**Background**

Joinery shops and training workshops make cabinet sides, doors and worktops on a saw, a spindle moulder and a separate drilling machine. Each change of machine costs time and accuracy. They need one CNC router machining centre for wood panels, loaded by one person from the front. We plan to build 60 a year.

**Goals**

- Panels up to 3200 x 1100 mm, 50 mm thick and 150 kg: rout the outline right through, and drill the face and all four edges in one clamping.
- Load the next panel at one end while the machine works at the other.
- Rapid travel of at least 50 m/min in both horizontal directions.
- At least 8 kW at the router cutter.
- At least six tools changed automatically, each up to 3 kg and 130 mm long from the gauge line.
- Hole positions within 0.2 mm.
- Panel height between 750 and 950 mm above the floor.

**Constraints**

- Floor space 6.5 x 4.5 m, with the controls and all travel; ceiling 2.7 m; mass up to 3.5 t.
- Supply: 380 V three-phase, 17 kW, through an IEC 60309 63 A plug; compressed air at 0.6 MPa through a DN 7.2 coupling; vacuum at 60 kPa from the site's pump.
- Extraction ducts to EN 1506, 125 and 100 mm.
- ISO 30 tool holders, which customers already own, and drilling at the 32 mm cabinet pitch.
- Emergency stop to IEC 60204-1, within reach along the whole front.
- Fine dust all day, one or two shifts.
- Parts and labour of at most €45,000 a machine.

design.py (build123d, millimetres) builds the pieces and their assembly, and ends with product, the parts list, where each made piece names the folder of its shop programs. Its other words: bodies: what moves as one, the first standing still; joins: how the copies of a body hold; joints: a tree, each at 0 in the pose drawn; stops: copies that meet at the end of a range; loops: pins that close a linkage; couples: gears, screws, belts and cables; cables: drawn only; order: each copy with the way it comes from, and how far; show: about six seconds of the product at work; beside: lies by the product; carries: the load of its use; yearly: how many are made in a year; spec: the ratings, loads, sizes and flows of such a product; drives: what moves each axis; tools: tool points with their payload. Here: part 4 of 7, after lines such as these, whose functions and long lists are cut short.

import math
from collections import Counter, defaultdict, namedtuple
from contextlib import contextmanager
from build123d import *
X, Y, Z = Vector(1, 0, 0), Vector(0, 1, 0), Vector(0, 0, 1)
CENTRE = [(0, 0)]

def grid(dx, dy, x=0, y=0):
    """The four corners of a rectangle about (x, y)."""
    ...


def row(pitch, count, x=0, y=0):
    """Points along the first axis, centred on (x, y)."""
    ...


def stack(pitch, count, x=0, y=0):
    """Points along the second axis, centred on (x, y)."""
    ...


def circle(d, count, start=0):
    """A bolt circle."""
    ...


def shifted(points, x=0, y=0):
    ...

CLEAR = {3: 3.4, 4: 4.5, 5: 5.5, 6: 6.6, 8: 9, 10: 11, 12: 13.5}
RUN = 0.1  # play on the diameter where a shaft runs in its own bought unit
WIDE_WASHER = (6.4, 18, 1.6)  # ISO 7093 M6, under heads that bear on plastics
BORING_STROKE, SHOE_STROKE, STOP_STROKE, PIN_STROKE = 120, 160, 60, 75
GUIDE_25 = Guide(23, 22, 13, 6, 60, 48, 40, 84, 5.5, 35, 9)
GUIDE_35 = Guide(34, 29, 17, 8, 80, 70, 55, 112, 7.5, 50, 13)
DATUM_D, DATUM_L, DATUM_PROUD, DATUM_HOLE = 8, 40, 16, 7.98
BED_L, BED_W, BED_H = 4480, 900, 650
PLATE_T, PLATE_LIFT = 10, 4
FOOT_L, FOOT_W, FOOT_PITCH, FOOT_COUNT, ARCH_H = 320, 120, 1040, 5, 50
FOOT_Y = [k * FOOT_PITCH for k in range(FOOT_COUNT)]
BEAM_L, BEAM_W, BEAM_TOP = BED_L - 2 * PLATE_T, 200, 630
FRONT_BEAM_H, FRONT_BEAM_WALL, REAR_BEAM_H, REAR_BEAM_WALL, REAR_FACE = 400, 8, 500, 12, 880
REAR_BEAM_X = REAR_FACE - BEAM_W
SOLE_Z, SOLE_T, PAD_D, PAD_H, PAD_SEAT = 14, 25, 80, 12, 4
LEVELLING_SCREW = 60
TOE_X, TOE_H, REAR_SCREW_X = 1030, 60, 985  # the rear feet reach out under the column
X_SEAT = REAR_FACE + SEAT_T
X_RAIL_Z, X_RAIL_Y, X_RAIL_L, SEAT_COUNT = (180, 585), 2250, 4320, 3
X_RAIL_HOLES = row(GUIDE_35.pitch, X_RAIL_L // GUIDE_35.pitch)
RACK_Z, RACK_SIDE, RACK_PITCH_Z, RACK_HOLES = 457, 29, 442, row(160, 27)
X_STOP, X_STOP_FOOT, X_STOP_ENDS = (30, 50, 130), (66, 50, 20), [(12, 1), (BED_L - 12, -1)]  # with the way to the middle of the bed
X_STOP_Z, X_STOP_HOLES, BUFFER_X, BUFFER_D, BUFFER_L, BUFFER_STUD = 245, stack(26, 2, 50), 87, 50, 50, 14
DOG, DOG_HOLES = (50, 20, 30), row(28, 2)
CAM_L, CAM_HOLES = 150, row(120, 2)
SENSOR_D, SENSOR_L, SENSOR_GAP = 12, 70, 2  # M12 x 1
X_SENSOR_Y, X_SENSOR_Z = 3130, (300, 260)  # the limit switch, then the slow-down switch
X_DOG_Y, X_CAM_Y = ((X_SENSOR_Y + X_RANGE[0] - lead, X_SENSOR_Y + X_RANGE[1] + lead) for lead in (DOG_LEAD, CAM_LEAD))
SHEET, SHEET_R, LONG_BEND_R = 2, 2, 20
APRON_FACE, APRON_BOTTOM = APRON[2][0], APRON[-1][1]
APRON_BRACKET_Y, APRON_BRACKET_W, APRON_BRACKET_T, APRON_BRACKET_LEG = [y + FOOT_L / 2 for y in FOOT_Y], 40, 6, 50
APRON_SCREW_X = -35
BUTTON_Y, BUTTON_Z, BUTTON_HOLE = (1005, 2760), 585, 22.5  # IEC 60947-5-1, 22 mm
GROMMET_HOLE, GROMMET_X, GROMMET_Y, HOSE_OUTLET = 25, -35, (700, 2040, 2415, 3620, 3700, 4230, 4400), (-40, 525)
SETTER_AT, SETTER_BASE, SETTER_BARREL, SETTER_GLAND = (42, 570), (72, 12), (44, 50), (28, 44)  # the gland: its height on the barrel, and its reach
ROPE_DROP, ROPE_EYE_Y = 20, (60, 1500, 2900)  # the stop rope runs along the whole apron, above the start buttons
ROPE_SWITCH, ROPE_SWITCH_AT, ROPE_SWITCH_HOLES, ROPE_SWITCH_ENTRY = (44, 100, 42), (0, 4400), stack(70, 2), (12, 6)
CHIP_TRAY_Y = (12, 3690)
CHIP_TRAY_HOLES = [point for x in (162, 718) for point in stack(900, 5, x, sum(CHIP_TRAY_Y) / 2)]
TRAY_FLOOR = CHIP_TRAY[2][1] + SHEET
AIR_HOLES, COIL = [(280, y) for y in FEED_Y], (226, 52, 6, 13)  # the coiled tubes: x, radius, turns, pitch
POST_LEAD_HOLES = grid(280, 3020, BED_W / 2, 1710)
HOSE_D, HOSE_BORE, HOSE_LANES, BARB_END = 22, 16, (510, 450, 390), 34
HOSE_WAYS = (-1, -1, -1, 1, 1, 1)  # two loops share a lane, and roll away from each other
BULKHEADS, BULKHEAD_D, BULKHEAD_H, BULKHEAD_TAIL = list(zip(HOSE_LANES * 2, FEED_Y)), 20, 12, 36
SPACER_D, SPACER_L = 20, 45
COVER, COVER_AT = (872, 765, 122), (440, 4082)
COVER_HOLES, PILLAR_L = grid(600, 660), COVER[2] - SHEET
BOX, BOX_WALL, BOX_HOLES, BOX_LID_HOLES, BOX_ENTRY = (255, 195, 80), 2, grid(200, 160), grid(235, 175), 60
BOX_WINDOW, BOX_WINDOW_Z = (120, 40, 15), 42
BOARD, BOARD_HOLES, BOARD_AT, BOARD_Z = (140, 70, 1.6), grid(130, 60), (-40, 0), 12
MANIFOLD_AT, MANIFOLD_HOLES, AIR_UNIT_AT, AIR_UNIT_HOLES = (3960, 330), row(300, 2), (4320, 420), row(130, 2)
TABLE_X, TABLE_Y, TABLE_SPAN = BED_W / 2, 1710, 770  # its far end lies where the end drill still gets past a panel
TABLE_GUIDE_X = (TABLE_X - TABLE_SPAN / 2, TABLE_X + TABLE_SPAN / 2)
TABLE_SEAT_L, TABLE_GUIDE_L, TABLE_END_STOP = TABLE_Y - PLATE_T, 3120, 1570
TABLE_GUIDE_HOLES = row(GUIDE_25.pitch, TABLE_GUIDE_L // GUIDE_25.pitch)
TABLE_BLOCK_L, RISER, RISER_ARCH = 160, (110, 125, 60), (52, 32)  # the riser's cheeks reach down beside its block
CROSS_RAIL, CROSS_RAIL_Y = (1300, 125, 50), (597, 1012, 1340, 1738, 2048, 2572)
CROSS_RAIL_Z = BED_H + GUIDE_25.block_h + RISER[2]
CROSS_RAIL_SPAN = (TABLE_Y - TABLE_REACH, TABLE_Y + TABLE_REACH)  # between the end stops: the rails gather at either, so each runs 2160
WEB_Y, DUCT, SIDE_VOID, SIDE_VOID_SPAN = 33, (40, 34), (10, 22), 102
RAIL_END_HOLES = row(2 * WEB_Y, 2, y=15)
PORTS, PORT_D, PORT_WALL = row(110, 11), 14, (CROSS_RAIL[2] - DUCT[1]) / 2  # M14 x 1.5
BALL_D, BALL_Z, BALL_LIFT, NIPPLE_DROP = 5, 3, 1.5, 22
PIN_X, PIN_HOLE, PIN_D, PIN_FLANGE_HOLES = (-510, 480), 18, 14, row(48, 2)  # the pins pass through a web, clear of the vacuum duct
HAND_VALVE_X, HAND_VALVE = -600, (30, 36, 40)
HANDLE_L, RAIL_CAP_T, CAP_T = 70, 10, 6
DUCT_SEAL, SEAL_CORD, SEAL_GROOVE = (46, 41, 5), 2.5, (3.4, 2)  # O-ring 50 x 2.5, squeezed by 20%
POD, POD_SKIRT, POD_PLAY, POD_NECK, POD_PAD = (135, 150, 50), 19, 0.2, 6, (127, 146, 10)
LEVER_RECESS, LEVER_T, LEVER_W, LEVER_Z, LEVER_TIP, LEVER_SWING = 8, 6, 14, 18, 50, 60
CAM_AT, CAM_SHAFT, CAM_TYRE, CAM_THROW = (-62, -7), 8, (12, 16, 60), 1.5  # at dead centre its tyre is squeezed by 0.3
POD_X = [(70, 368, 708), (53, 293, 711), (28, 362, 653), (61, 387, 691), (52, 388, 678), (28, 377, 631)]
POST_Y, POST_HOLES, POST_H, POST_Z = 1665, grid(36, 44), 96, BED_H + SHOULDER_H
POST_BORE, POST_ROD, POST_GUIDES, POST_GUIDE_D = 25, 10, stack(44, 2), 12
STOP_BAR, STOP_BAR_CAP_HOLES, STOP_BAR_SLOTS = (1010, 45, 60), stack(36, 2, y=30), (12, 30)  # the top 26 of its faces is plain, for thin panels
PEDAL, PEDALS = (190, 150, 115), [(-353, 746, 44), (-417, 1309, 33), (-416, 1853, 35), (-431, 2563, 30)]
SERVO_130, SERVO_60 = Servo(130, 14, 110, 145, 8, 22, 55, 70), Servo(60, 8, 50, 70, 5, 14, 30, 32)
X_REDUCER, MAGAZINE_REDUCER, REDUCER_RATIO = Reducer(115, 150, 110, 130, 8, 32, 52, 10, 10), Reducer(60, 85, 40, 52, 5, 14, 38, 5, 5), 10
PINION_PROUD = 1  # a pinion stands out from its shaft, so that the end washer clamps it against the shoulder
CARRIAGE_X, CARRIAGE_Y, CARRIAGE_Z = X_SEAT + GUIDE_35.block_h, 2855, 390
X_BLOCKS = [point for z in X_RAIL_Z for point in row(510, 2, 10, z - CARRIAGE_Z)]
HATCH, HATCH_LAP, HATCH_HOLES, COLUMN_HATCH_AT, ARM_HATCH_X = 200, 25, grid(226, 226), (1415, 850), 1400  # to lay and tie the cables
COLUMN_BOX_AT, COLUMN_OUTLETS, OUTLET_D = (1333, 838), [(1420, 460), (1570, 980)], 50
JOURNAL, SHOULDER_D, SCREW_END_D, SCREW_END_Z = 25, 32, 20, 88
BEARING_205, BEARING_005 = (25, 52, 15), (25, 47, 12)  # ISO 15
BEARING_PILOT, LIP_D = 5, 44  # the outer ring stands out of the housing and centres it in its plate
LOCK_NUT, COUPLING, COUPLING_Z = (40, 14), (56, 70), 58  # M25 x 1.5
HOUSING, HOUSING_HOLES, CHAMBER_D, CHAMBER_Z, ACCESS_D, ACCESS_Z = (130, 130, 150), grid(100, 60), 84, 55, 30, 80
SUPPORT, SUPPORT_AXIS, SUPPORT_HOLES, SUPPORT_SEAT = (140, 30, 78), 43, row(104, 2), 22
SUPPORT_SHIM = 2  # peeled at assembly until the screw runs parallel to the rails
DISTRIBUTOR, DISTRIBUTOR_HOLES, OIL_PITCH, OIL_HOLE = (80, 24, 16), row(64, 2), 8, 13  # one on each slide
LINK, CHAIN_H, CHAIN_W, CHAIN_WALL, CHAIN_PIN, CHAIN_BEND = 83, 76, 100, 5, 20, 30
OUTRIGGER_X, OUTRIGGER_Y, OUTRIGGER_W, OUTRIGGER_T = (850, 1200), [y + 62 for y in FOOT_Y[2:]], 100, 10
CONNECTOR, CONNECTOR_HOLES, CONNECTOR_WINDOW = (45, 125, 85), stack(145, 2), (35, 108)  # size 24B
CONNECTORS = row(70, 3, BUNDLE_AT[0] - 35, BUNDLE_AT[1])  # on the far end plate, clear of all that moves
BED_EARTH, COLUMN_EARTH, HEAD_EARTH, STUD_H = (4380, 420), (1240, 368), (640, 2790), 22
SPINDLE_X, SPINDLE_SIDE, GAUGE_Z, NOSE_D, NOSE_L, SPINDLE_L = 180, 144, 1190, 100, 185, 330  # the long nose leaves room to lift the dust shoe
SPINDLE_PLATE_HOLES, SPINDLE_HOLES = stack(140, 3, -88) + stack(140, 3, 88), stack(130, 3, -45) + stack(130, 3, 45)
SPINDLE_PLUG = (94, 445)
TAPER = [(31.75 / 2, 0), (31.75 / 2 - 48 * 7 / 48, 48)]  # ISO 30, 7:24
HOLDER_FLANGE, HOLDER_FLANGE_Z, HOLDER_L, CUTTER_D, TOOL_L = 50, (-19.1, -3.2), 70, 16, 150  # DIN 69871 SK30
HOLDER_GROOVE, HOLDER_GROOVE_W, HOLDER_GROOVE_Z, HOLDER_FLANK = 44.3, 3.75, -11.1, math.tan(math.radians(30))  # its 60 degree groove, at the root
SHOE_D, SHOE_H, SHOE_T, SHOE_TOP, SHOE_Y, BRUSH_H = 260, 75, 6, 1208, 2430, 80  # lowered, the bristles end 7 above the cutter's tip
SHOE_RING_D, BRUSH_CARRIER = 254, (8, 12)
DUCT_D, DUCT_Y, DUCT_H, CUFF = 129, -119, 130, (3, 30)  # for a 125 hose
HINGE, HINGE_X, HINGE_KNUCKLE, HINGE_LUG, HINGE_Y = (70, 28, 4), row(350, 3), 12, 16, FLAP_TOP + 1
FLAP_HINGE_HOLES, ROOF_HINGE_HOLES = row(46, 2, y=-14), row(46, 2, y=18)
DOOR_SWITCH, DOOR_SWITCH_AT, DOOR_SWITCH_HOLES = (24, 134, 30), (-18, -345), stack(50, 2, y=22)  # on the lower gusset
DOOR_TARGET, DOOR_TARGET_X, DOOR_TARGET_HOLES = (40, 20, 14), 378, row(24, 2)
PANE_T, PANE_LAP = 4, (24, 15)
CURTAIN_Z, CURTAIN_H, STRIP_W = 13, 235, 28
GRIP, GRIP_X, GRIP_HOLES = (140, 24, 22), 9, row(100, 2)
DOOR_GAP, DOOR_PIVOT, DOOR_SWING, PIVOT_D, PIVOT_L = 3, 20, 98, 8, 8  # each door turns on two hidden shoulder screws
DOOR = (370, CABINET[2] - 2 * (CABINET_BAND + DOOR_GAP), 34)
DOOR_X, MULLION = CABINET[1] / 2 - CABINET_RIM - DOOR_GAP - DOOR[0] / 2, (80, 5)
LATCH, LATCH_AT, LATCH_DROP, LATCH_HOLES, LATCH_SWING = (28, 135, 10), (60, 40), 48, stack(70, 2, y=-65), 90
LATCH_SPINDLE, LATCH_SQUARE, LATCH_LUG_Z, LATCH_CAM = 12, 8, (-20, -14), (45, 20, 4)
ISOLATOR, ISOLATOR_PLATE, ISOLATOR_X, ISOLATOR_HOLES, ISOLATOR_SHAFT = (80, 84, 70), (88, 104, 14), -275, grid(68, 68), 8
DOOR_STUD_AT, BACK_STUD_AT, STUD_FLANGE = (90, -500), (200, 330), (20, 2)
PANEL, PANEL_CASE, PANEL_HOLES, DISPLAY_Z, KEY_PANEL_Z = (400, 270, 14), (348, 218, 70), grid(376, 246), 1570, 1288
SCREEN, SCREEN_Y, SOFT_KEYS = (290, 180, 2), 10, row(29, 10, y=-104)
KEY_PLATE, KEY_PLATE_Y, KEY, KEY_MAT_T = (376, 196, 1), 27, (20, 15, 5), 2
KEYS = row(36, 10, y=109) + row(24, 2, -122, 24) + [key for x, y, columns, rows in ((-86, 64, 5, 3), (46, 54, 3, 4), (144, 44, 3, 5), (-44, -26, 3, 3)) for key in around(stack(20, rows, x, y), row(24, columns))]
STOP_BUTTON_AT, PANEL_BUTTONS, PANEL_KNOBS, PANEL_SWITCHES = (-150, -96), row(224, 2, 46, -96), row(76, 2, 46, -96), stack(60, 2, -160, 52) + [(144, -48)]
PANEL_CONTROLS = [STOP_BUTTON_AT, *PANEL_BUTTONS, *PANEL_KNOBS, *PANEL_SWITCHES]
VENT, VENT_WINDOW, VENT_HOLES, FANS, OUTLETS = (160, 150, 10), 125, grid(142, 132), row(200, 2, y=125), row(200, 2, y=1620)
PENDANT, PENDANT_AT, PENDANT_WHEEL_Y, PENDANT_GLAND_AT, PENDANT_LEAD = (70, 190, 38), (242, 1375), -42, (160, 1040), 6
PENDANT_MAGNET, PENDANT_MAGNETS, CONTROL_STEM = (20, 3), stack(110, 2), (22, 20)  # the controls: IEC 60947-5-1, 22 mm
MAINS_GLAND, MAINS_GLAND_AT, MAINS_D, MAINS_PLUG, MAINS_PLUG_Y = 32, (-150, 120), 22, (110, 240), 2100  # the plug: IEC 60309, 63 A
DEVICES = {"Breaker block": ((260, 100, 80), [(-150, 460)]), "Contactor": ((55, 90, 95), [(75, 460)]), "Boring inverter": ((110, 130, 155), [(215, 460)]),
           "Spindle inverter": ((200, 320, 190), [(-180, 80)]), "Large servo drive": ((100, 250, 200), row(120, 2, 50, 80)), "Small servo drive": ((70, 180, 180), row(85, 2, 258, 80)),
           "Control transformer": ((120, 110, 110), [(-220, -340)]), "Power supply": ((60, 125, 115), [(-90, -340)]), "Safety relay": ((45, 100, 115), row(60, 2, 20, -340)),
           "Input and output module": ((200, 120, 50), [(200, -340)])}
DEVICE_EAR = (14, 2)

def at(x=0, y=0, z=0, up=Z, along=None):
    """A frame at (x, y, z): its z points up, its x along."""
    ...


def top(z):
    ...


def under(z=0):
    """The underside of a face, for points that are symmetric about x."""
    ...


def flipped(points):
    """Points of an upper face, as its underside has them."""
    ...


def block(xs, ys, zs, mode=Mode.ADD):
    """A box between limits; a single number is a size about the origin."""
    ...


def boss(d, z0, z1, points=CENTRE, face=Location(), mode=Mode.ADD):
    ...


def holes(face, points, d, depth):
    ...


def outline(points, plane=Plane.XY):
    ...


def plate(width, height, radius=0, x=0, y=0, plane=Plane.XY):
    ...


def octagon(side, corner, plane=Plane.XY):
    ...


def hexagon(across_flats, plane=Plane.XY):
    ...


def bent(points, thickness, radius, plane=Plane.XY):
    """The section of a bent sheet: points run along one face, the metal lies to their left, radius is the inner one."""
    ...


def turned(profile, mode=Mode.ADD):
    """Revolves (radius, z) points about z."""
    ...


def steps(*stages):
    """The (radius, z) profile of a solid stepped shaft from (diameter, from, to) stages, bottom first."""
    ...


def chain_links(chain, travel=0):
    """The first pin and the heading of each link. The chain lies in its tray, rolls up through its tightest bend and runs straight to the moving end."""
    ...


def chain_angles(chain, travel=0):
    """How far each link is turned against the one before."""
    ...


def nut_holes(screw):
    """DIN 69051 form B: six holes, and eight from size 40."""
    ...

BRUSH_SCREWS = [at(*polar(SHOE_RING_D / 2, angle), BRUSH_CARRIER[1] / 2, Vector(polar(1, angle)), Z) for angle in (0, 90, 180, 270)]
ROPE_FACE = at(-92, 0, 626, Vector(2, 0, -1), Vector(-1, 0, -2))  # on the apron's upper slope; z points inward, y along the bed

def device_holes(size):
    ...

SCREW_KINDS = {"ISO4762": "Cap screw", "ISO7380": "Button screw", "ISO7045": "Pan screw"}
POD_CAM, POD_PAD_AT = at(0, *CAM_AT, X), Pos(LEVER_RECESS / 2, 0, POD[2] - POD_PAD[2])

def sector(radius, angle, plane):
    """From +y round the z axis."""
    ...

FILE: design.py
def make_spindle():
    """z = 0 is the gauge line, +y the mounting face."""
    head = NOSE_L + SPINDLE_L
    with BuildPart() as part:
        turned(steps((NOSE_D - 16, 6, 22), (NOSE_D, 22, NOSE_L)))
        extrude(octagon(SPINDLE_SIDE, 14, Plane.XY.offset(NOSE_L)), SPINDLE_L)
        boss(112, head, head + 45)  # release cylinder
        extrude(octagon(112, 12, Plane.XY.offset(head + 45)), 40)  # fan
        turned([(22, head + 73), (50, head + 73), (50, head + 85), (22, head + 85)], Mode.SUBTRACT)  # its intake
        block((0, SPINDLE_PLUG[0] + 22), 70, (SPINDLE_PLUG[1] - 80, SPINDLE_PLUG[1] - 14))  # plug
        boss(42, SPINDLE_PLUG[1] - 14, SPINDLE_PLUG[1], [(SPINDLE_PLUG[0], 0)])
        holes(top(SPINDLE_PLUG[1]), [(SPINDLE_PLUG[0], 0)], 8, 3)
        holes(at(0, SPINDLE_SIDE / 2, NOSE_L + SPINDLE_L / 2, Y), SPINDLE_HOLES, 8, 16)
        holes(under(), CENTRE, 50 + RUN, 460)
        boss(81, 200 - RUN, 400 + RUN, mode=Mode.SUBTRACT)
    return part.part


def holder_taper():
    return [*TAPER, (6, TAPER[1][1]), (6, 72)]  # with the pull stud


def make_spindle_shaft():
    with BuildPart() as part:
        turned([(0, 72), *holder_taper()[::-1], *steps((50, 0, 200), (80, 200, 400), (50, 400, 450))[1:]])
    return part.part


def make_tool_holder():
    """The drive slots in its flange are left out."""
    flange, root, (low, high) = HOLDER_FLANGE / 2, HOLDER_GROOVE / 2, HOLDER_FLANGE_Z
    floor, rim = HOLDER_GROOVE_W / 2, HOLDER_GROOVE_W / 2 + (flange - root) * HOLDER_FLANK
    groove = shifted([(flange, -rim), (root, -floor), (root, floor), (flange, rim)], 0, HOLDER_GROOVE_Z)
    with BuildPart() as part:
        turned([(0, -30), (CUTTER_D / 2, -30), (CUTTER_D / 2, -HOLDER_L), (flange - 3, -HOLDER_L), (flange, 3 - HOLDER_L), (flange, 22 - HOLDER_L), (20, 22 - HOLDER_L), (20, low), (flange, low),
                *groove, (flange, high), (TAPER[0][0], high), *holder_taper(), (0, 72)])
    return part.part


def make_cutter():
    with BuildPart() as part:
        boss(CUTTER_D, -TOOL_L, -30)
        for side in (-1, 1):
            block((side, side * CUTTER_D), (0, side * CUTTER_D), (-TOOL_L, 62 - TOOL_L), Mode.SUBTRACT)
    return part.part


def make_brush():
    """Bristles in a rolled strip, which is open at one place and is drawn against the ring by four screws."""
    r, (width, height) = SHOE_RING_D / 2 - SHEET, BRUSH_CARRIER
    with BuildPart() as part:
        turned([(r - width, height), (r, height), (r, 0), (r - 2, -BRUSH_H), (r - width - 1, -BRUSH_H), (r - width, 0)])
        for face in BRUSH_SCREWS:
            holes(face, CENTRE, 4, 2 * width)
        with Locations(Rot(0, 0, 45) * Pos(r, 0)):
            Box(4 * width, 8, 4 * BRUSH_H, mode=Mode.SUBTRACT)
    return part.part


def make_curtain(strips, points):
    """Soft strips on a tapped carrier; z = 0 lies on the hood."""
    length = strips * STRIP_W
    with BuildPart() as part:
        block(length, 22, (0, 6))
        with Locations(*[(x, -CURTAIN_H / 2, 1) for x, _ in row(STRIP_W, strips)]):
            Box(STRIP_W - 2, CURTAIN_H, 2)
        holes(top(6), points, 4, 6)
    return part.part


def make_hood_grip():
    length, height, depth = GRIP
    with BuildPart() as part:
        section = bent([(height / 2, 0), (-height / 2, 0), (-height / 2, depth)][::-1], 2, 2, Plane.YZ)
        extrude(section, length / 2, both=True)
        holes(top(2), GRIP_HOLES, CLEAR[4], 2)
    return part.part


HINGE_AXIS = at(z=HINGE_KNUCKLE / 2, up=-X)


def make_hinge_leaf():
    """The leaf on the roof, with the pin and the lug on which the open flap bears."""
    (width, reach, thickness), r = HINGE, HINGE_KNUCKLE / 2
    with BuildPart() as part:
        block(width, (r + 0.5, reach), (0, thickness))
        block(20, (0, r + 2), (0, 2 * r))
        block(20, (-r, r + 2), (r + 2, r + HINGE_LUG))
        boss(HINGE_KNUCKLE, -10, 10, face=HINGE_AXIS)
        boss(6, -width / 2, width / 2, face=HINGE_AXIS)
        holes(top(thickness), ROOF_HINGE_HOLES, CLEAR[6], thickness)
    return part.part


def make_flap_leaf():
    (width, _, thickness), r = HINGE, HINGE_KNUCKLE / 2
    with BuildPart() as part:
        block(width, (SHEET + SHEET_R - HINGE_Y, 0), (0, thickness))
        boss(HINGE_KNUCKLE, -width / 2, width / 2, face=HINGE_AXIS)
        block(20 + RUN, (-HINGE_LUG - 0.5, r), (0, 2 * r), Mode.SUBTRACT)
        boss(6 + RUN / 2, -width / 2, width / 2, face=HINGE_AXIS, mode=Mode.SUBTRACT)
        holes(top(thickness), FLAP_HINGE_HOLES, CLEAR[6], thickness)
    return part.part


# ================================================================ Bought: electrical


def make_terminal_box():
    """Open toward +z. The entry plates in the back and the ends, which seal and grip the cables, are left out."""
    width, height, depth = BOX
    bosses = shifted(BOARD_HOLES, *BOARD_AT)
    with BuildPart() as part:
        extrude(plate(width, height, 6), depth - BOX_WALL)
        extrude(plate(width - 2 * BOX_WALL, height - 2 * BOX_WALL, 4, plane=Plane.XY.offset(BOX_WALL)), depth, mode=Mode.SUBTRACT)
        with Locations(*[(x, y, depth - BOX_WALL - 5) for x, y in BOX_LID_HOLES]):
            Box(17, 17, 10)
        boss(7, 0, BOARD_Z, bosses)
        holes(top(depth - BOX_WALL), BOX_LID_HOLES, 4, 10)
        holes(top(BOARD_Z), bosses, 3, 8)
        holes(top(BOX_WALL), BOX_HOLES, CLEAR[6], BOX_WALL)
        holes(top(BOX_WALL), [(BOX_ENTRY, 0)], OUTLET_D, BOX_WALL)
        extrude(plate(*BOX_WINDOW, y=BOX_WINDOW_Z, plane=Plane.YZ), width, both=True, mode=Mode.SUBTRACT)
    return part.part


def make_entry_blank():
    """Closes the end of a terminal box that no cable enters."""
    width, height, radius = BOX_WINDOW
    with BuildPart() as part:
        extrude(plate(width, height, radius), -BOX_WALL)
        extrude(plate(width + 10, height + 10, radius + 5), BOX_WALL)
    return part.part


def make_box_lid():
    with BuildPart() as part:
        extrude(plate(*BOX[:2], 6), BOX_WALL)
        holes(top(BOX_WALL), BOX_LID_HOLES, CLEAR[4], BOX_WALL)
    return part.part


def make_sensor():
    """z = 0 is the sensing face."""
    with BuildPart() as part:
        boss(SENSOR_D, 0, SENSOR_L)
    return part.part


def make_connector():
    width, length, height = CONNECTOR
    with BuildPart() as part:
        extrude(plate(width, length + 38, 6), 6)
        extrude(plate(width, length, 6), height - 30)
        extrude(plate(width - 6, length - 8, 6), height)
        holes(top(6), CONNECTOR_HOLES, CLEAR[6], 6)
    return part.part


def make_start_button():
    with BuildPart() as part:
        turned([*steps((22, -40, 0), (32, 0, 10), (24, 10, 14))])
    return part.part


def make_setter_base():
    """The magnetic foot of the tool length setter, which is kept on the apron and stood on the table to measure."""
    d, height = SETTER_BASE
    with BuildPart() as part:
        boss(d, 0, height)
        chamfer(part.edges().group_by(Axis.Z)[-1], 2)
        holes(top(height), circle(57, 3, 30), 7, 4)
    return part.part


def make_setter_head():
    """Barrel, guard ring, contact plate and cable gland; the plate's overtravel is left out."""
    (d, height), foot, (z, reach) = SETTER_BARREL, SETTER_BASE[1], SETTER_GLAND
    with BuildPart() as part:
        turned(steps((d, foot, height - 10), (d + 4, height - 10, height - 5), (16, height - 5, height), (28, height, height + 5)))
        extrude(hexagon(15, Plane(at(z=z, up=-Y))), d / 2 + 8)
        boss(10, 0, reach, face=at(z=z, up=-Y))
    return part.part


def make_rope_switch():
    """Sits on the apron's slope; z = 0 lies on it. A pull on the rope, or a slack rope, latches both contacts open."""
    width, length, height = ROPE_SWITCH
    with BuildPart() as part:
        extrude(plate(width, length, 6), -height)
        boss(30, 0, length / 2 + 14, face=at(z=-height / 2, up=Y))  # the reset knob
        boss(ROPE_SWITCH_ENTRY[0], 0, ROPE_SWITCH_ENTRY[1])  # the entry of its lead, which lines the hole in the apron
        holes(top(0), ROPE_SWITCH_HOLES, 6, 12)
    return part.part


def make_rope_eye():
    with BuildPart() as part:
        turned(steps((6, 7 - ROPE_DROP, -3), (12, -3, 0), (6, 0, 8)))
        with Locations(at(z=-ROPE_DROP, up=Y)):
            Torus(7.5, 2.5)
    return part.part


def make_door_switch():
    """Its face, toward -y, holds the target on the flap shut."""
    with BuildPart() as part:
        extrude(plate(*DOOR_SWITCH[:2], 2), DOOR_SWITCH[2])
        holes(under(), flipped(DOOR_SWITCH_HOLES), 4, 10)
    return part.part


def make_door_target():
    """z = 0 lies on the flap; its head reaches over the pane's edge."""
    width, height, depth = DOOR_TARGET
    with BuildPart() as part:
        block(width, height, (0, depth))
        block(width, (0, 32), (PANE_T + 2, depth))
        holes(under(), DOOR_TARGET_HOLES, 4, 10)
    return part.part


def make_pedal_guard():
    """Open toward -x; the lead leaves at the back."""
    length, width, height = PEDAL
    with BuildPart() as part:
        with BuildSketch(Plane.YZ) as mouth:
            Rectangle(width, height, align=(Align.CENTER, Align.MIN))
            chamfer(mouth.vertices().group_by(Axis.Y)[-1], 18)
        with BuildSketch(Plane.YZ.offset(length)) as back:
            Rectangle(width - 40, height - 8, align=(Align.CENTER, Align.MIN))
            chamfer(back.vertices().group_by(Axis.Y)[-1], 18)
        loft()
        offset(amount=-4, openings=part.faces().sort_by(Axis.X)[0], kind=Kind.INTERSECTION)
        block((0, 24), width - 24, (0, height), Mode.SUBTRACT)  # the cheeks stand forward of roof and floor
        block((length - 70, length - 2), 84, (0, 60))  # the switch case
        with Locations(*[(x, y, height - 7) for x, y in stack(44, 2, length / 2)]):  # ribs along the roof
            Box(length - 70, 6, 10)
    return part.part


def make_treadle():
    """At rest; its hinge and spring are left out."""
    with BuildPart() as part:
        extrude(outline([(4, 26), (4, 38), (PEDAL[0] - 70, 50), (PEDAL[0] - 70, 4), (50, 4), (50, 26)], Plane.XZ), 40, both=True)
    return part.part


# ================================================================ Bought: fittings of the cabinet


def make_pivot_screw():
    """z = 0 is the end of its shoulder."""
    with BuildPart() as part:
        turned(steps((6, -10, 0), (PIVOT_D, 0, PIVOT_L), (13, PIVOT_L, PIVOT_L + 5.5)))
        chamfer(part.edges().group_by(Axis.Z)[0], 0.6)
        extrude(hexagon(4, Plane.XY.offset(PIVOT_L + 5.5)), -3.3, mode=Mode.SUBTRACT)
    return part.part


def make_door_latch():
    """About its spindle; z = 0 lies on the door."""
    (width, length, height), reach, (low, high) = LATCH, DOOR[2] + MULLION[1] - RUN, LATCH_LUG_Z
    with BuildPart() as part:
        extrude(plate(width, length, 10, y=-LATCH_DROP), height)
        boss(22, -reach, 0)
        holes(top(height), CENTRE, LATCH_SPINDLE + RUN, height + reach)
        extrude(sector(9.5, 30 + LATCH_SWING, Plane.XY.offset(low - RUN)), high - low + 2 * RUN, dir=Z, mode=Mode.SUBTRACT)
        holes(under(), flipped(LATCH_HOLES), 4, 8)
    return part.part


def make_latch_handle():
    """With its spindle, the lug that ends its turn, and the square for the cam."""
    face, seat_z, (low, high) = LATCH[2] + RUN, -DOOR[2] - MULLION[1], LATCH_LUG_Z
    with BuildPart() as part:
        extrude(plate(20, 112, 8, y=-44, plane=Plane.XY.offset(face)), 8)
        boss(LATCH_SPINDLE, seat_z, face)
        extrude(sector(9, 30, Plane.XY.offset(low)), high - low, dir=Z)
        block(LATCH_SQUARE, LATCH_SQUARE, (seat_z - LATCH_CAM[2] + 0.3, seat_z))
        holes(under(seat_z - LATCH_CAM[2]), CENTRE, 6, 15)
    return part.part


def make_latch_cam():
    reach, width, thickness = LATCH_CAM
    with BuildPart() as part:
        extrude(plate(reach + width / 2, width, 6, reach / 2 - width / 4), thickness)
        block(LATCH_SQUARE + RUN, LATCH_SQUARE + RUN, (0, thickness), Mode.SUBTRACT)
    return part.part


def make_main_switch():
    """z = 0 lies on the inside of the door."""
    with BuildPart() as part:
        extrude(plate(*ISOLATOR[:2], 4), ISOLATOR[2])
        holes(under(), ISOLATOR_HOLES, 4, 9)
        block(ISOLATOR_SHAFT + RUN, ISOLATOR_SHAFT + RUN, (0, 20), Mode.SUBTRACT)
    return part.part


def make_main_switch_knob():
    """Front plate, padlock ring and knob, drawn switched on and as one."""
    width, height, depth = ISOLATOR_PLATE
    with BuildPart() as part:
        extrude(plate(width, height, 8), depth)
        boss(66, 0, depth + 14)
        extrude(plate(16, 74, 6), depth + 36)
        block(ISOLATOR_SHAFT, ISOLATOR_SHAFT, (-18, 0))
        holes(top(depth), ISOLATOR_HOLES, CLEAR[4], depth)
        holes(top(depth), ISOLATOR_HOLES, 9, depth - SHEET)
    return part.part


def operator_panel():
    """A bezel, with its case behind the sheet."""
    width, height, depth = PANEL
    with BuildPart() as part:
        extrude(plate(width, height, 8), depth)
        chamfer(part.edges().group_by(Axis.Z)[-1], 3)
        extrude(plate(*PANEL_CASE[:2], 6), -PANEL_CASE[2])
        holes(under(), PANEL_HOLES, 4, 10)
    return part.part


def make_controller():
    with BuildPart() as part:
        add(operator_panel())
        extrude(plate(SCREEN[0] + 3, SCREEN[1] + 3, y=SCREEN_Y, plane=Plane.XY.offset(PANEL[2])), -2 * SCREEN[2], mode=Mode.SUBTRACT)
        with Locations(*[(x, y, PANEL[2]) for x, y in SOFT_KEYS]):
            Box(KEY[0], KEY[1], 4)
    return part.part


def make_screen():
    with BuildPart() as part:
        extrude(plate(*SCREEN[:2]), SCREEN[2])
    return part.part


def make_key_panel():
    with BuildPart() as part:
        add(operator_panel())
        extrude(plate(*KEY_PLATE[:2], 4, y=KEY_PLATE_Y, plane=Plane.XY.offset(PANEL[2])), -KEY_PLATE[2] - KEY_MAT_T, mode=Mode.SUBTRACT)
        holes(top(PANEL[2]), PANEL_CONTROLS, CONTROL_STEM[0], CONTROL_STEM[1] + 4)
    return part.part


def make_key_mat():
    with BuildPart() as part:
        extrude(plate(*KEY_PLATE[:2], 4, y=KEY_PLATE_Y), -KEY_MAT_T)
        with Locations(*[(x, y, KEY[2] / 2) for x, y in KEYS]):
            Box(*KEY)
        holes(top(0), PANEL_SWITCHES, BUTTON_HOLE, KEY_MAT_T)
    return part.part


def make_key_plate():
    with BuildPart() as part:
        extrude(plate(*KEY_PLATE[:2], 4, y=KEY_PLATE_Y), KEY_PLATE[2])
        with Locations(*KEYS):
            Box(KEY[0] + 0.6, KEY[1] + 0.6, KEY[2], mode=Mode.SUBTRACT)
        holes(top(KEY_PLATE[2]), PANEL_SWITCHES, BUTTON_HOLE, KEY_PLATE[2])
    return part.part


def make_stop_button():
    with BuildPart() as part:
        turned(steps((CONTROL_STEM[0], -CONTROL_STEM[1], 0), (30, 0, 12), (22, 12, 22), (44, 22, 36)))
        fillet(part.edges().group_by(Axis.Z)[-1], 8)
    return part.part


def make_panel_button():
    with BuildPart() as part:
        turned(steps((CONTROL_STEM[0], -CONTROL_STEM[1], 0), (28, 0, 8), (20, 8, 12)))
    return part.part


def make_panel_knob():
    with BuildPart() as part:
        turned([(0, 0), (19, 0), (19, 4), (15, 6), (13, 22), (0, 22)])
        block(4, (0, 19), (0, 22))
        boss(CONTROL_STEM[0], -CONTROL_STEM[1], 0)
    return part.part


def make_outlet_filter():
    """A louvred frame; its filter mat is left out."""
    width, height, depth = VENT
    with BuildPart() as part:
        extrude(plate(width, height, 6), depth)
        with Locations(*[Pos(x, y, depth / 2) * Rot(40, 0, 0) for x, y in stack(13, 9)]):
            Box(VENT_WINDOW - 7, 6, 3 * depth, mode=Mode.SUBTRACT)
        holes(under(), VENT_HOLES, 4, 8)
    return part.part


def make_filter_fan():
    """The same frame with a 120 fan behind it; the impeller is drawn standing."""
    with BuildPart() as part:
        extrude(plate(120, 120, 6), -38)
        holes(top(0), CENTRE, 116, 38)
        boss(50, -38, -6)
        with Locations(*[Rot(0, 0, 72 * k) * Pos(38, 0, -22) * Rot(55, 0, 0) for k in range(5)]):
            Box(34, 30, 2)
        for size in ((118, 5), (5, 118)):
            block(*size, (-38, -36))
        add(make_outlet_filter())
    return part.part


def make_pendant():
    """z = 0 is its back. The head has the selectors of axis and step, the side the enabling button."""
    width, length, depth = PENDANT
    with BuildPart() as part:
        extrude(plate(width, length, 16), depth)
        fillet(part.edges().group_by(Axis.Z)[-1], 5)
        boss(22, 0, depth + 16, row(32, 2, y=48))
        boss(16, 0, width / 2 + 6, face=at(0, 40, depth / 2, X))
        boss(14, 0, length / 2 + 30, face=at(z=depth / 2, up=-Y))
        holes(under(), PENDANT_MAGNETS, PENDANT_MAGNET[0] + RUN, PENDANT_MAGNET[1])
    return part.part


def make_pendant_magnet():
    with BuildPart() as part:
        boss(PENDANT_MAGNET[0], 0, PENDANT_MAGNET[1])
    return part.part


def make_pendant_wheel():
    with BuildPart() as part:
        turned([(0, 0), (29, 0), (29, 4), (22, 8), (22, 18), (0, 18)])
        boss(9, 0, 32, [(0, 14)])
        with Locations(*[Rot(0, 0, 18 * k) * Pos(28, 0, 5) for k in range(20)]):  # every fifth of its hundred steps
            Box(5, 0.6, 4, mode=Mode.SUBTRACT)
    return part.part


def make_gland(size, bore, shank=10):
    with BuildPart() as part:
        extrude(hexagon(size + 4), 6)
        turned(steps((size, -shank, 0), (size + 2, 0, size + 4)))
        fillet(part.edges().group_by(Axis.Z)[-1], 4)
        holes(top(size + 4), CENTRE, bore, size + 4 + shank)
    return part.part


def make_mains_plug():
    """z = 0 is where the cable enters."""
    d, length = MAINS_PLUG
    with BuildPart() as part:
        turned(steps((50, 0, 30), (d, 30, 40), (d - 14, 40, length - 80), (d, length - 80, length - 65), (70, length - 65, length)))
        holes(top(length), CENTRE, 62, 60)
        boss(8, length - 60, length - 8, circle(36, 5))
    return part.part


def make_bonding_stud():
    """On its welding flange, with the ring terminal and its nuts."""
    with BuildPart() as part:
        boss(STUD_FLANGE[0], 0, STUD_FLANGE[1])
        boss(6, 0, STUD_H)
        extrude(hexagon(10), STUD_H - 6)
    return part.part


def make_device(name):
    """The outline of a unit on the mounting plate, with its lugs and terminal covers."""
    (width, height, depth), (ear, ear_t) = DEVICES[name][0], DEVICE_EAR
    with BuildPart() as part:
        block(width, height + 2 * ear, (0, ear_t))
        block(width, height, (0, depth - 12))
        block(width, 0.6 * height, (0, depth))
        holes(top(ear_t), device_holes(DEVICES[name][0]), CLEAR[4], ear_t)
    return part.part


# ================================================================ Where each copy stands, in the order of assembly

PLACES, BODIES, JOINS, STEPS = defaultdict(list), defaultdict(list), [], [[]]
JOINTS, DRIVES, COUPLES, STOPS, LOOPS, SCREWS = [], [], [], [], [], {}


def copies(piece, body, *places):
    """Names the next copies of a piece, on a body."""
    names = [f"{piece}-{len(PLACES[piece]) + k + 1}" for k in range(len(places))]
    PLACES[piece] += places
    BODIES[body] += names
    return names


def put(names, way=None, travel=60, **words):
    STEPS[-1].append({"put": names, **({"from": way, "travel": travel} if way is not None else {}), **words})
    return names


def fit(piece, body, places, way=None, travel=60, **words):
    """Places copies and puts them in as one step; they come from way."""
    return put(copies(piece, body, *(places if isinstance(places, list) else [places])), way, travel, **words)


@contextmanager
def aside(group, way=None, travel=60, **words):
    """What is fitted inside is built on the bench, and goes in as one."""
    STEPS.append([])
    yield
    inner = STEPS.pop()
    STEPS[-1].append({"group": group, "steps": inner})
    put(["@" + group], way, travel, **words)


def normal(face):
    return Plane(face).z_dir


def screw_name(standard, size, length, lock=", thread lock"):
    """Thread lock cracks polycarbonate and ABS: there a lock nut or a nylon patch holds the screw."""
    name = f"{SCREW_KINDS[standard]} M{size}x{length}{lock}"
    SCREWS[name] = (standard, size, length)
    return name


def screws(body, face, points, size, length, standard="ISO4762", travel=0, lock=", thread lock", **words):
    """Screws whose heads bear on a face."""
    return fit(screw_name(standard, size, length, lock), body, [face * Pos(u, v) for u, v in points], normal(face), travel or length + 2, **words)


def buttons(body, face, points, size=6, length=12):
    return screws(body, face, points, size, length, "ISO7380")


def washered(body, face, points, length=20, standard="ISO4762"):
    """M6 screws that clamp a plastic piece."""
    fit("Wide washer M6", body, [face * Pos(u, v) for u, v in points], normal(face), 10)
    screws(body, face * top(WIDE_WASHER[2]), points, 6, length, standard)


def clinch_nuts(body, face, points, size, sheet):
    join("press", fit(f"Clinch nut M{size}", body, [face * Pos(u, v) for u, v in points], normal(face), 10), sheet)


def datum_pins(body, face, points, host, proud=DATUM_PROUD):
    """Pressed into a plate; what is screwed to that face is pushed against them."""
    join("press", fit("Datum pin", body, [face * Pos(u, v, proud - DATUM_L) for u, v in points], normal(face), DATUM_L), host)


def guide_rail(name, body, rail, guide, points, length, blocks, block_l=None):
    """A rail with its blocks, given as (body, place along the rail). Blocks are pushed off the screws that they cover, first one way and then the other."""
    names = [copies(f"{name} block", carrier, rail * Pos(x, 0))[0] for carrier, x in blocks]
    unit = put(copies(f"{name} rail", body, rail) + names, normal(rail), 100)
    clear, face = (block_l or guide.block_l) / 2 + guide.screw, rail * top(guide.seat)
    covered = {(u, v): (block, u - x) for u, v in points for block, (_, x) in zip(names, blocks) if abs(u - x) < clear}
    screws(body, face, [point for point in points if point not in covered], guide.screw, length)
    for side in (-1, 1):
        half = {point: (block, abs(off)) for point, (block, off) in covered.items() if math.copysign(1, off) == side}
        pushes = {block: Plane(rail).x_dir * side * (off - clear) for block, off in sorted(half.values(), reverse=True)}
        if half:
            screws(body, face, list(half), guide.screw, length, aside=pushes)
    return unit


def cable_chain(axis, chain, frame, on, carrier):
    fit("Chain fixed end", on, frame, Z)
    for k, ((pin, heading), angle) in enumerate(zip(chain_links(chain), chain_angles(chain)), 1):
        name, place = f"{axis} chain {k}", frame * Pos(*pin) * Rot(0, 0, heading)
        fit("Chain link", name, place, in_place="threaded")
        hinge(name, on, place, range=(round(-CHAIN_BEND - 3 - angle, 1), round(1 - angle, 1)), limp=True)
        on = name
    end = frame * Pos(chain.reach, chain.rise)
    fit("Chain moving end", carrier, end, in_place="threaded")
    LOOPS.append({"between": [on, carrier], "at": end.position, "axis": normal(end)})


def join(how, names, *others):
    JOINS.extend([name, other, how] for name in names for group in others for other in group)


def slide(name, on, moves, place, axis, span, **words):
    JOINTS.append({"name": name, "type": "slide", "on": on, "moves": moves, "at": place.position, "axis": axis, "range": span, **words})


def hinge(name, on, place, **words):
    JOINTS.append({"name": name, "type": "hinge", "on": on, "moves": name, "at": place.position, "axis": normal(place), **words})


def drive(joint, by, rated, peak, speed, **words):
    DRIVES.append({"joint": joint, "by": by, "rated": round(rated, 1), "peak": round(peak, 1), "speed": speed, **words})


def couple(follows, driver, ratio, between, **words):
    COUPLES.append({"follows": follows, "drive": driver, "ratio": ratio, "between": between, **words})


def air_drive(joint, by, bore, count=1, rod=0, spring=0, **words):
    """A cylinder at 0.6 MPa; with rod, the weaker stroke counts; spring is what returns a single-acting one."""
    force = count * (0.6 * math.pi * (bore ** 2 - rod ** 2) / 4 - spring)
    drive(joint, by, force, force, 200, **words)


def terminal_box(body, place, onward=()):
    """onward: the rest of the way out, where the box lies inside the bed; that box has cables at both ends."""
    way = {"path": [normal(place) * (BOX[2] + 10), *onward]}
    blanks = [] if onward else [place * at(-BOX[0] / 2, 0, BOX_WINDOW_Z, -X)]
    put(copies("Terminal box", body, place) + copies("Entry blank", body, *blanks), **way)
    screws(body, place * top(BOX_WALL), BOX_HOLES, 6, 10, "ISO7380", BOX[2] + 10)
    board = place * Pos(*BOARD_AT, BOARD_Z)
    fit("Field board", body, board, **way)
    screws(body, board * top(BOARD[2]), BOARD_HOLES, 3, 8, "ISO7045", BOX[2])
    fit("Box lid", body, place * top(BOX[2] - BOX_WALL), **way)
    buttons(body, place * top(BOX[2]), BOX_LID_HOLES, 4, 10)


def sensor_dogs(body, places, piece="Sensor dog", points=DOG_HOLES):
    for place in places:
        fit(piece, body, place, normal(place), 20)
        screws(body, place * top(15), points, 6, 25)


def oil_distributor(body, place):
    fit("Oil distributor", body, place, normal(place), 20)
    screws(body, place * top(DISTRIBUTOR[2]), DISTRIBUTOR_HOLES, 6, 25)


def hatch_cover(place):
    fit("Hatch cover", "column", place, normal(place), 20)
    buttons("column", place * top(SHEET), HATCH_HOLES)


def hose_cuff(d, body, end, host):
    """Over the end of a tube; z points to the hose."""
    join("clamp", fit(f"Hose cuff {d}", body, end * top(-CUFF[1]), normal(end), CUFF[1] + 10), host)


def motor_screws(servo, on, place):
    screws(on, place * top(servo.flange), circle(servo.bolts, 4, 45), servo.screw, {8: 30, 5: 16}[servo.screw])


def servo_motor(name, servo, on, body, place):
    unit = put(copies(name, on, place) + copies(name + " rotor", body, place), normal(place), servo.shaft_l + 10)
    motor_screws(servo, on, place)
    return unit

def gearbox(name, reducer, on, output, place, plate_t):
    """A reducer behind a plate. Gives its output and its input shaft."""
    rotor = name + " rotor"
    case, shaft, sun = put(copies(name + " reducer", on, place) + copies(name + " reducer output", output, place) + copies(name + " reducer input", rotor, place), normal(place), reducer.shaft_l + 10)
    screws(on, place * under(-plate_t), circle(reducer.bolts, 4, 45), reducer.screw, 25)
    hinge(output, on, place)
    hinge(rotor, on, place)
    couple(rotor, output, REDUCER_RATIO, [sun, shaft], unit=True)
    return shaft, sun


def pinion_on(piece, body, reducer, place, screw):
    """A pinion on its key, clamped by the end screw."""
    end = place * under(-reducer.shaft_l - PINION_PROUD)
    pinion = fit(piece, body, place * top(-reducer.shaft_l - PINION_PROUD), normal(end), 40)
    fit(f"Shaft end washer M{reducer.end_screw}", body, end, normal(end), 10)
    screws(body, end * top(3), CENTRE, reducer.end_screw, *screw)
    return pinion


def screw_end(body, on, place):
    """Fixed bearings, lock nut and housing on the motor end of a ball screw."""
    way = normal(place)
    for k in (0, 1):
        spot = place * top(k * BEARING_205[2] - BEARING_PILOT)
        put(copies("Thrust bearing inner ring", body, spot) + copies("Thrust bearing outer ring", on, spot), way, SCREW_END_Z + 20)
    for piece, carrier in (("Lock nut", body), ("Bearing shim", on)):
        fit(piece, carrier, place * top(2 * BEARING_205[2] - BEARING_PILOT), way, SCREW_END_Z)
    fit("Drive housing", on, place, way, SCREW_END_Z + 10)


def far_end(body, on, shaft, place, support, ring):
    """Floating bearing, bumper and support on the far end of a ball screw."""
    way = -normal(place)
    bumper = fit(ring, on, place, way, 40)
    spot = place * top(-2 - BEARING_205[2])
    inner, _ = put(copies("Support bearing inner ring", body, spot) + copies("Support bearing outer ring", on, spot), way, 30)
    join("press", [inner], shaft)
    join("glue", bumper, fit("End support", on, support, way, 40))


def screw_down(on, support, way, travel):
    fit("Support shim", on, support * top(-SUPPORT_SHIM), way, travel)
    screws(on, support * top(SUPPORT[2] - 25), SUPPORT_HOLES, 10, 70)


def nut_in_housing(axis, screw, body, place, travel, standard="ISO4762"):
    housing = fit(f"{axis} nut housing", body, place, -normal(place), travel)
    return housing + screws(body, place * top(screw.flange_t), nut_holes(screw), 8, 30, standard)


def screw_motor(axis, screw, on, shaft, nut, place, motor_place, torque, speed, **words):
    """The coupling is clamped to the motor on the bench, and to the ball screw through the hole in the housing."""
    body, name, way = f"{axis} screw", f"{axis} motor", normal(place)
    with aside(f"{name} with coupling", way, HOUSING[2] - COUPLING_Z + 10):
        motor = put(copies(name, on, motor_place) + copies(name + " rotor", body, motor_place), way)
        coupling = fit("Coupling", body, place * top(COUPLING_Z), -way)
    motor_screws(SERVO_130, on, motor_place)
    join("clamp", coupling, shaft, motor[1:])
    hinge(body, on, place)
    couple(body, axis, -360 / screw.lead, shaft + nut, unit=True)
    thrust = 0.9 * torque * 2000 * math.pi / screw.lead
    drive(axis, motor, thrust, 3 * thrust, speed, **words)


def build_bed():
    # MAG fillet welds. The seat bars are packed straight in the jig and carry 5 of stock; the frame is stress-relieved at 600 C, then
    # all its seats are cut in one setting from one zero. Each bar has that cut as a program of its own
    rear = fit("Rear beam", "bed", at(REAR_BEAM_X + BEAM_W / 2, PLATE_T, BEAM_TOP - REAR_BEAM_H / 2), Z)
    webs = [y for foot in FOOT_Y for y in (foot + PLATE_T, foot + FOOT_L)]
    diaphragms = fit("Diaphragm", "bed", [at(y=y, up=-Y) for y in webs[1:-1]], -X, 300)
    front = fit("Front beam", "bed", at(BEAM_W / 2, PLATE_T, BEAM_TOP - FRONT_BEAM_H / 2), -X, 300)
    ends = fit("End plate", "bed", at(y=webs[0], up=-Y), -Y) + fit("Far end plate", "bed", at(y=webs[-1], up=-Y), Y)
    join("weld", diaphragms + ends, rear, front)
    cheeks = [ends[0], *diaphragms, ends[1]]
    feet = [(x, y + FOOT_L / 2) for x, y in zip([FOOT_W / 2] * FOOT_COUNT + [BED_W - FOOT_W / 2] + [REAR_SCREW_X] * (FOOT_COUNT - 1), 2 * FOOT_Y)]
    soles = [fit("Rear sole plate" if x > BED_W else "Sole plate", "bed", at(x, y, SOLE_Z), X if x > TABLE_X else -X, 280)[0] for x, y in feet]
    for k, sole in enumerate(soles):
        join("weld", [sole], cheeks[2 * (k % FOOT_COUNT):][:2])
    outriggers = fit("Outrigger", "bed", [at(OUTRIGGER_X[0], y, SOLE_Z - OUTRIGGER_T) for y in OUTRIGGER_Y], X, 200)
    JOINS.extend([*pair, "weld"] for pair in zip(outriggers, soles[-len(outriggers):]))
    for y, _ in row(X_RAIL_L / SEAT_COUNT, SEAT_COUNT, X_RAIL_Y):
        join("weld", fit("Guide seat", "bed", [at(REAR_FACE, y, z, X) for z in X_RAIL_Z], X) + fit("Rack seat", "bed", at(REAR_FACE, y, RACK_Z, X), X), rear)
    for side in (-1, 1):
        for x, beam in zip(TABLE_GUIDE_X, (front, rear)):
            join("weld", fit("Table seat", "bed", at(x, TABLE_Y, BEAM_TOP, along=Y * side), Z), beam)
    join("weld", fit("Apron bracket", "bed", [at(0, y, APRON_BOTTOM + SHEET) for y in APRON_BRACKET_Y], -X), front)

    tip = PAD_H - PAD_SEAT
    fit("Levelling pad", "bed", [at(*foot) for foot in feet[:FOOT_COUNT]], -X, 150)
    fit("Levelling pad", "bed", [at(*foot) for foot in feet[FOOT_COUNT:]], X, 150)
    fit("Levelling nut", "bed", [at(*foot, SOLE_Z + SOLE_T) for foot in feet], Z, 20)
    fit("Levelling screw", "bed", [at(*foot, tip + LEVELLING_SCREW) for foot in feet], Z, 44)

    stops = [at(REAR_FACE, y, X_STOP_Z, X, Y * way) for y, way in X_STOP_ENDS]
    for k, stop in enumerate(stops, 1):
        with aside(f"X stop {k}", X):
            join("weld", fit("X stop foot", "bed", stop, Z), fit("X stop", "bed", stop * top(X_STOP_FOOT[2]), X))
        screws("bed", stop * top(X_STOP_FOOT[2]), X_STOP_HOLES, 10, 30)
    sensor_dogs("bed", [at(REAR_FACE, y, X_SENSOR_Z[0], X) for y in X_DOG_Y])
    sensor_dogs("bed", [at(REAR_FACE, y, X_SENSOR_Z[1], X) for y in X_CAM_Y], "Slow-down cam", CAM_HOLES)
    for z in X_RAIL_Z:
        blocks = [("column", CARRIAGE_Y + y - X_RAIL_Y) for y, height in X_BLOCKS if height + CARRIAGE_Z == z]
        guide_rail("X", "bed", at(X_SEAT, X_RAIL_Y, z, X), GUIDE_35, X_RAIL_HOLES, 30, blocks)
    rack = at(X_SEAT, X_RAIL_Y, RACK_Z, X)
    fit("X rack", "bed", rack, X, 100)
    screws("bed", rack * top(GUIDE_35.seat), RACK_HOLES, 8, 30)
    for stop in stops:
        fit("Buffer", "bed", stop * at(X_STOP[0], 0, BUFFER_X, X), Plane(stop).x_dir, 20)

    for piece, spot, pattern in (("Vacuum manifold", MANIFOLD_AT, MANIFOLD_HOLES), ("Air unit", AIR_UNIT_AT, AIR_UNIT_HOLES)):
        place = at(BEAM_W, *spot, X)
        fit(piece, "bed", place, path=[X * 20, Z * 500])
        screws("bed", place * top(8), pattern, 6, 16)
    terminal_box("bed", BED_BOX, [Z * 400])
    fit("Earth stud", "bed", BED_STUD, -X, 20)
    for x, z in CONNECTORS:
        socket = at(x, BED_L, z, Y, -X)
        fit("Base connector", "bed", socket, Y)
        screws("bed", socket * top(6), CONNECTOR_HOLES, 6, 16)
    fit("Air inlet", "bed", AIR_INLET, Y, 30)
    fit("Bulkhead nut", "bed", AIR_INLET * under(-PLATE_T), -Y, 20)
    with aside("chip tray", Z, 130):
        tray = fit("Chip tray", "bed", at(y=CHIP_TRAY_Y[0]), Z)
        join("snap", fit("Grommet", "bed", [at(*spot, TRAY_FLOOR - SHEET) for spot in AIR_HOLES + POST_LEAD_HOLES], Z, 20), tray)
        fit("Bulkhead elbow", "bed", [at(*spot, TRAY_FLOOR, along=Y * way) for spot, way in zip(BULKHEADS, HOSE_WAYS)], Z)
        fit("Bulkhead nut", "bed", [at(*spot, TRAY_FLOOR - SHEET, -Z) for spot in BULKHEADS], -Z)
    buttons("bed", top(BEAM_TOP + SHEET), CHIP_TRAY_HOLES)
    cover = at(*COVER_AT, BEAM_TOP)
    fit("Cover pillar", "bed", [cover * Pos(*spot) for spot in COVER_HOLES], Z, 20)
    with aside("bed cover", Z, 150):
        shell = fit("Bed cover", "bed", cover, Z)
        for side in (-1, 1):
            join("weld", fit("Cover end", "bed", cover * at(y=side * COVER[1] / 2, up=Y * -side, along=X * side), Y * side), shell)  # TIG, ground flush
    buttons("bed", cover * top(COVER[2]), COVER_HOLES)

    with aside("apron", -X, 150):
        apron = fit("Apron", "bed", at(), Z)
        near = fit("Near apron cap", "bed", at(y=SHEET, up=-Y), -Y)
        join("weld", near + fit("Far apron cap", "bed", at(y=BED_L, up=-Y), Y), apron)  # TIG, ground flush
        join("snap", fit("Grommet", "bed", [at(GROMMET_X, y, APRON_BOTTOM + SHEET, -Z) for y in GROMMET_Y], -Z, 20), apron)
        join("snap", fit("Grommet", "bed", at(HOSE_OUTLET[0], SHEET, HOSE_OUTLET[1], -Y), -Y, 20), near)
        fit("Start button", "bed", [at(APRON_FACE, y, BUTTON_Z, -X) for y in BUTTON_Y], -X)
        fit("Button nut", "bed", [at(APRON_FACE + SHEET, y, BUTTON_Z, X) for y in BUTTON_Y], X)
        join("magnet", put(copies("Setter base", "bed", SETTER) + copies("Setter head", "bed", SETTER), -X)[:1], apron)
        clinch_nuts("bed", ROPE_FACE * top(SHEET), [(0, y) for y in ROPE_EYE_Y], 6, apron)
        fit("Rope eye", "bed", [ROPE_FACE * Pos(0, y) for y in ROPE_EYE_Y], -normal(ROPE_FACE), 20)
        fit("Rope switch", "bed", ROPE_FACE * Pos(*ROPE_SWITCH_AT), -normal(ROPE_FACE), 20)
        buttons("bed", ROPE_FACE * Pos(*ROPE_SWITCH_AT, SHEET), ROPE_SWITCH_HOLES)
    for face in (top(BED_H), at(z=APRON_BOTTOM, up=-Z, along=-X)):
        buttons("bed", face, [(APRON_SCREW_X * normal(face).Z, y) for y in APRON_BRACKET_Y], 6, 10)


def in_a_row(names, places, span, length):
    """Sliders of this length on one guide. Gives each one's range, and where the others stand meanwhile: gathered at the two ends."""
    ranges = [(span[0] + length * (k + 0.5) - place, span[1] - length * (len(places) - k - 0.5) - place) for k, place in enumerate(places)]
    return [(ranges[k], {other: ranges[j][j > k] for j, other in enumerate(names) if j != k}) for k in range(len(places))]


def close_rail(piece, number, rail, way):
    body, (length, _, height) = f"cross rail {number}", CROSS_RAIL
    end = rail * at(way.X * length / 2, up=way, along=Z.cross(way))
    with aside(f"{piece.lower()} {number}", way, 20):
        cap = fit(piece, body, end, way)
        fit("Duct O-ring", body, end * Pos(0, height / 2, SEAL_GROOVE[1] / 2), -way, 10)
    washered(body, end * top(RAIL_CAP_T), RAIL_END_HOLES, 25)
    return cap


def build_pods(number, rail, beam, xs):
    """They go on from the rear end. Each is slid by hand with its lever up, and locked by the lever's eccentric."""
    length, _, height = CROSS_RAIL
    names = [f"pod {len(xs) * (number - 1) + k + 1}" for k in range(len(xs))]
    moves = in_a_row(names, xs, (TABLE_X - length / 2, TABLE_X + length / 2), POD[0])
    meets = close_rail("Rail handle", number, rail, -X)[:]
    for name, x, (span, others) in zip(names, xs, moves):
        spot, handle = rail * Pos(x - TABLE_X, -POD_PLAY, height), name + " lever"
        parts = copies("Vacuum pod", name, spot) + copies("Pod pad", name, spot * POD_PAD_AT) + copies("Pod lever", handle, spot * POD_CAM)
        pod, pad, lever, tyre = put(parts + copies("Pod cam tyre", handle, spot * POD_CAM * Pos(CAM_THROW, 0, -CAM_TYRE[2] / 2)), X, TABLE_X + length / 2 + POD[0] - x)
        slide(name, f"cross rail {number}", name, spot, X, span, after={handle: LEVER_SWING, **others}, holds_by=[tyre, *beam])
        hinge(handle, name, spot * POD_CAM, range=(0, LEVER_SWING), holds_by=[lever, pod])
        join("glue", [pad], [pod])  # bonded vacuum-tight by its maker
        STOPS.extend({"joint": handle, "at": end, "between": [lever, pod]} for end in (0, LEVER_SWING))
        meets.append(pod)
    meets += close_rail("Rail cap", number, rail, X)
    for k, (name, (span, _)) in enumerate(zip(names, moves), 1):
        STOPS.extend({"joint": name, "at": end, "between": [meets[k], meets[k + side]]} for end, side in zip(span, (-1, 1)))


def build_cross_rail(number, y, pods):
    body, height = f"cross rail {number}", CROSS_RAIL[2]
    rail = at(TABLE_X, y, CROSS_RAIL_Z)
    for x in TABLE_GUIDE_X:
        riser = at(x, y, CROSS_RAIL_Z - RISER[2])
        fit("Rail riser", body, riser, Z)
        screws(body, riser * top(18), grid(GUIDE_25.holes, GUIDE_25.holes), 6, 25)
    with aside(body, Z, 150):
        beam = fit("Cross rail", body, rail, Z)
        for x, _ in PORTS:
            port, lifted = rail * Pos(x, 0, height - PORT_WALL), any(abs(TABLE_X + x - pod - LEVER_RECESS / 2) < POD_PAD[0] / 2 for pod in pods)
            put(copies("Touch valve", body, port) + copies("Valve ball", body, port * top(BALL_Z + BALL_LIFT * lifted)), Z, 20)
        for x in HOSE_LANES:
            fit("Hose nipple" if x == BULKHEADS[number - 1][0] else "Port plug", body, at(x, y, CROSS_RAIL_Z, -Z, Y * HOSE_WAYS[number - 1]), -Z, 20)
        fit("Hand valve", body, rail * Pos(HAND_VALVE_X, 0), -Z, 20)
        screws(body, rail * Pos(HAND_VALVE_X, 0) * under(-6), stack(2 * WEB_Y, 2), 6, 16)
        for x, name in zip(PIN_X, (f"front pin {number}", f"rear pin {number}")):
            spot = rail * Pos(x, -WEB_Y)
            air_drive(name, put(copies("Pin cylinder", body, spot) + copies("Stop pin", name, spot), -Z, 70), 20, spring=20)
            screws(body, spot * under(-6), PIN_FLANGE_HOLES, 6, 16)
            slide(name, body, name, spot, Z, (0, PIN_STROKE))
    screws(body, rail * top(20), grid(TABLE_SPAN, 2 * WEB_Y), 8, 35)
    build_pods(number, rail, beam, pods)


def build_table():
    riders, posts = [(f"cross rail {k}", y - TABLE_Y) for k, y in enumerate(CROSS_RAIL_Y, 1)], row(2 * TABLE_END_STOP, 2)
    for x in TABLE_GUIDE_X:
        guide = at(x, TABLE_Y, BED_H, along=Y)
        rail, *blocks = guide_rail("Table", "bed", guide, GUIDE_25, TABLE_GUIDE_HOLES, 25, riders, TABLE_BLOCK_L)
        ends = fit("Spacer", "bed", [guide * Pos(*post) for post in posts], Z)
        screws("bed", guide * top(SPACER_L), posts, 6, 60)
    meets = [ends[0], *blocks, ends[1]]
    names = [name for name, _ in riders]
    for k, (name, y, pods, (span, others)) in enumerate(zip(names, CROSS_RAIL_Y, POD_X, in_a_row(names, CROSS_RAIL_Y, CROSS_RAIL_SPAN, TABLE_BLOCK_L)), 1):
        slide(name, "bed", name, at(TABLE_GUIDE_X[1], y, BED_H), Y, span, after=others, holds_by=[meets[k], rail])
        build_cross_rail(k, y, pods)
        STOPS.extend({"joint": name, "at": end, "between": [meets[k], meets[k + side]]} for end, side in zip(span, (-1, 1)))
    for side, name in ((-1, "near side stop"), (1, "far side stop")):
        y = TABLE_Y + side * POST_Y
        for x in TABLE_GUIDE_X:
            post = put(copies("Post cylinder", "bed", at(x, y, POST_Z)) + copies("Post rod", name, at(x, y, POST_Z)), Z, STOP_STROKE + 20)
            screws("bed", at(x, y, POST_Z + 10), POST_HOLES, 6, 25)
        bar = at(TABLE_X, y, POST_Z + POST_H)
        fit("Side stop bar", name, bar, Z)
        screws(name, bar * top(20), row(TABLE_SPAN, 2), 8, 30)
        end = bar * at(-STOP_BAR[0] / 2, up=-X, along=-Y)
        fit("Stop bar cap", name, end, -X, 20)
        washered(name, end * top(CAP_T), STOP_BAR_CAP_HOLES)
        slide(name, "bed", name, at(TABLE_GUIDE_X[1], y, BED_H), Z, (0, STOP_STROKE))
        air_drive(name, post, POST_BORE, 2, POST_ROD)
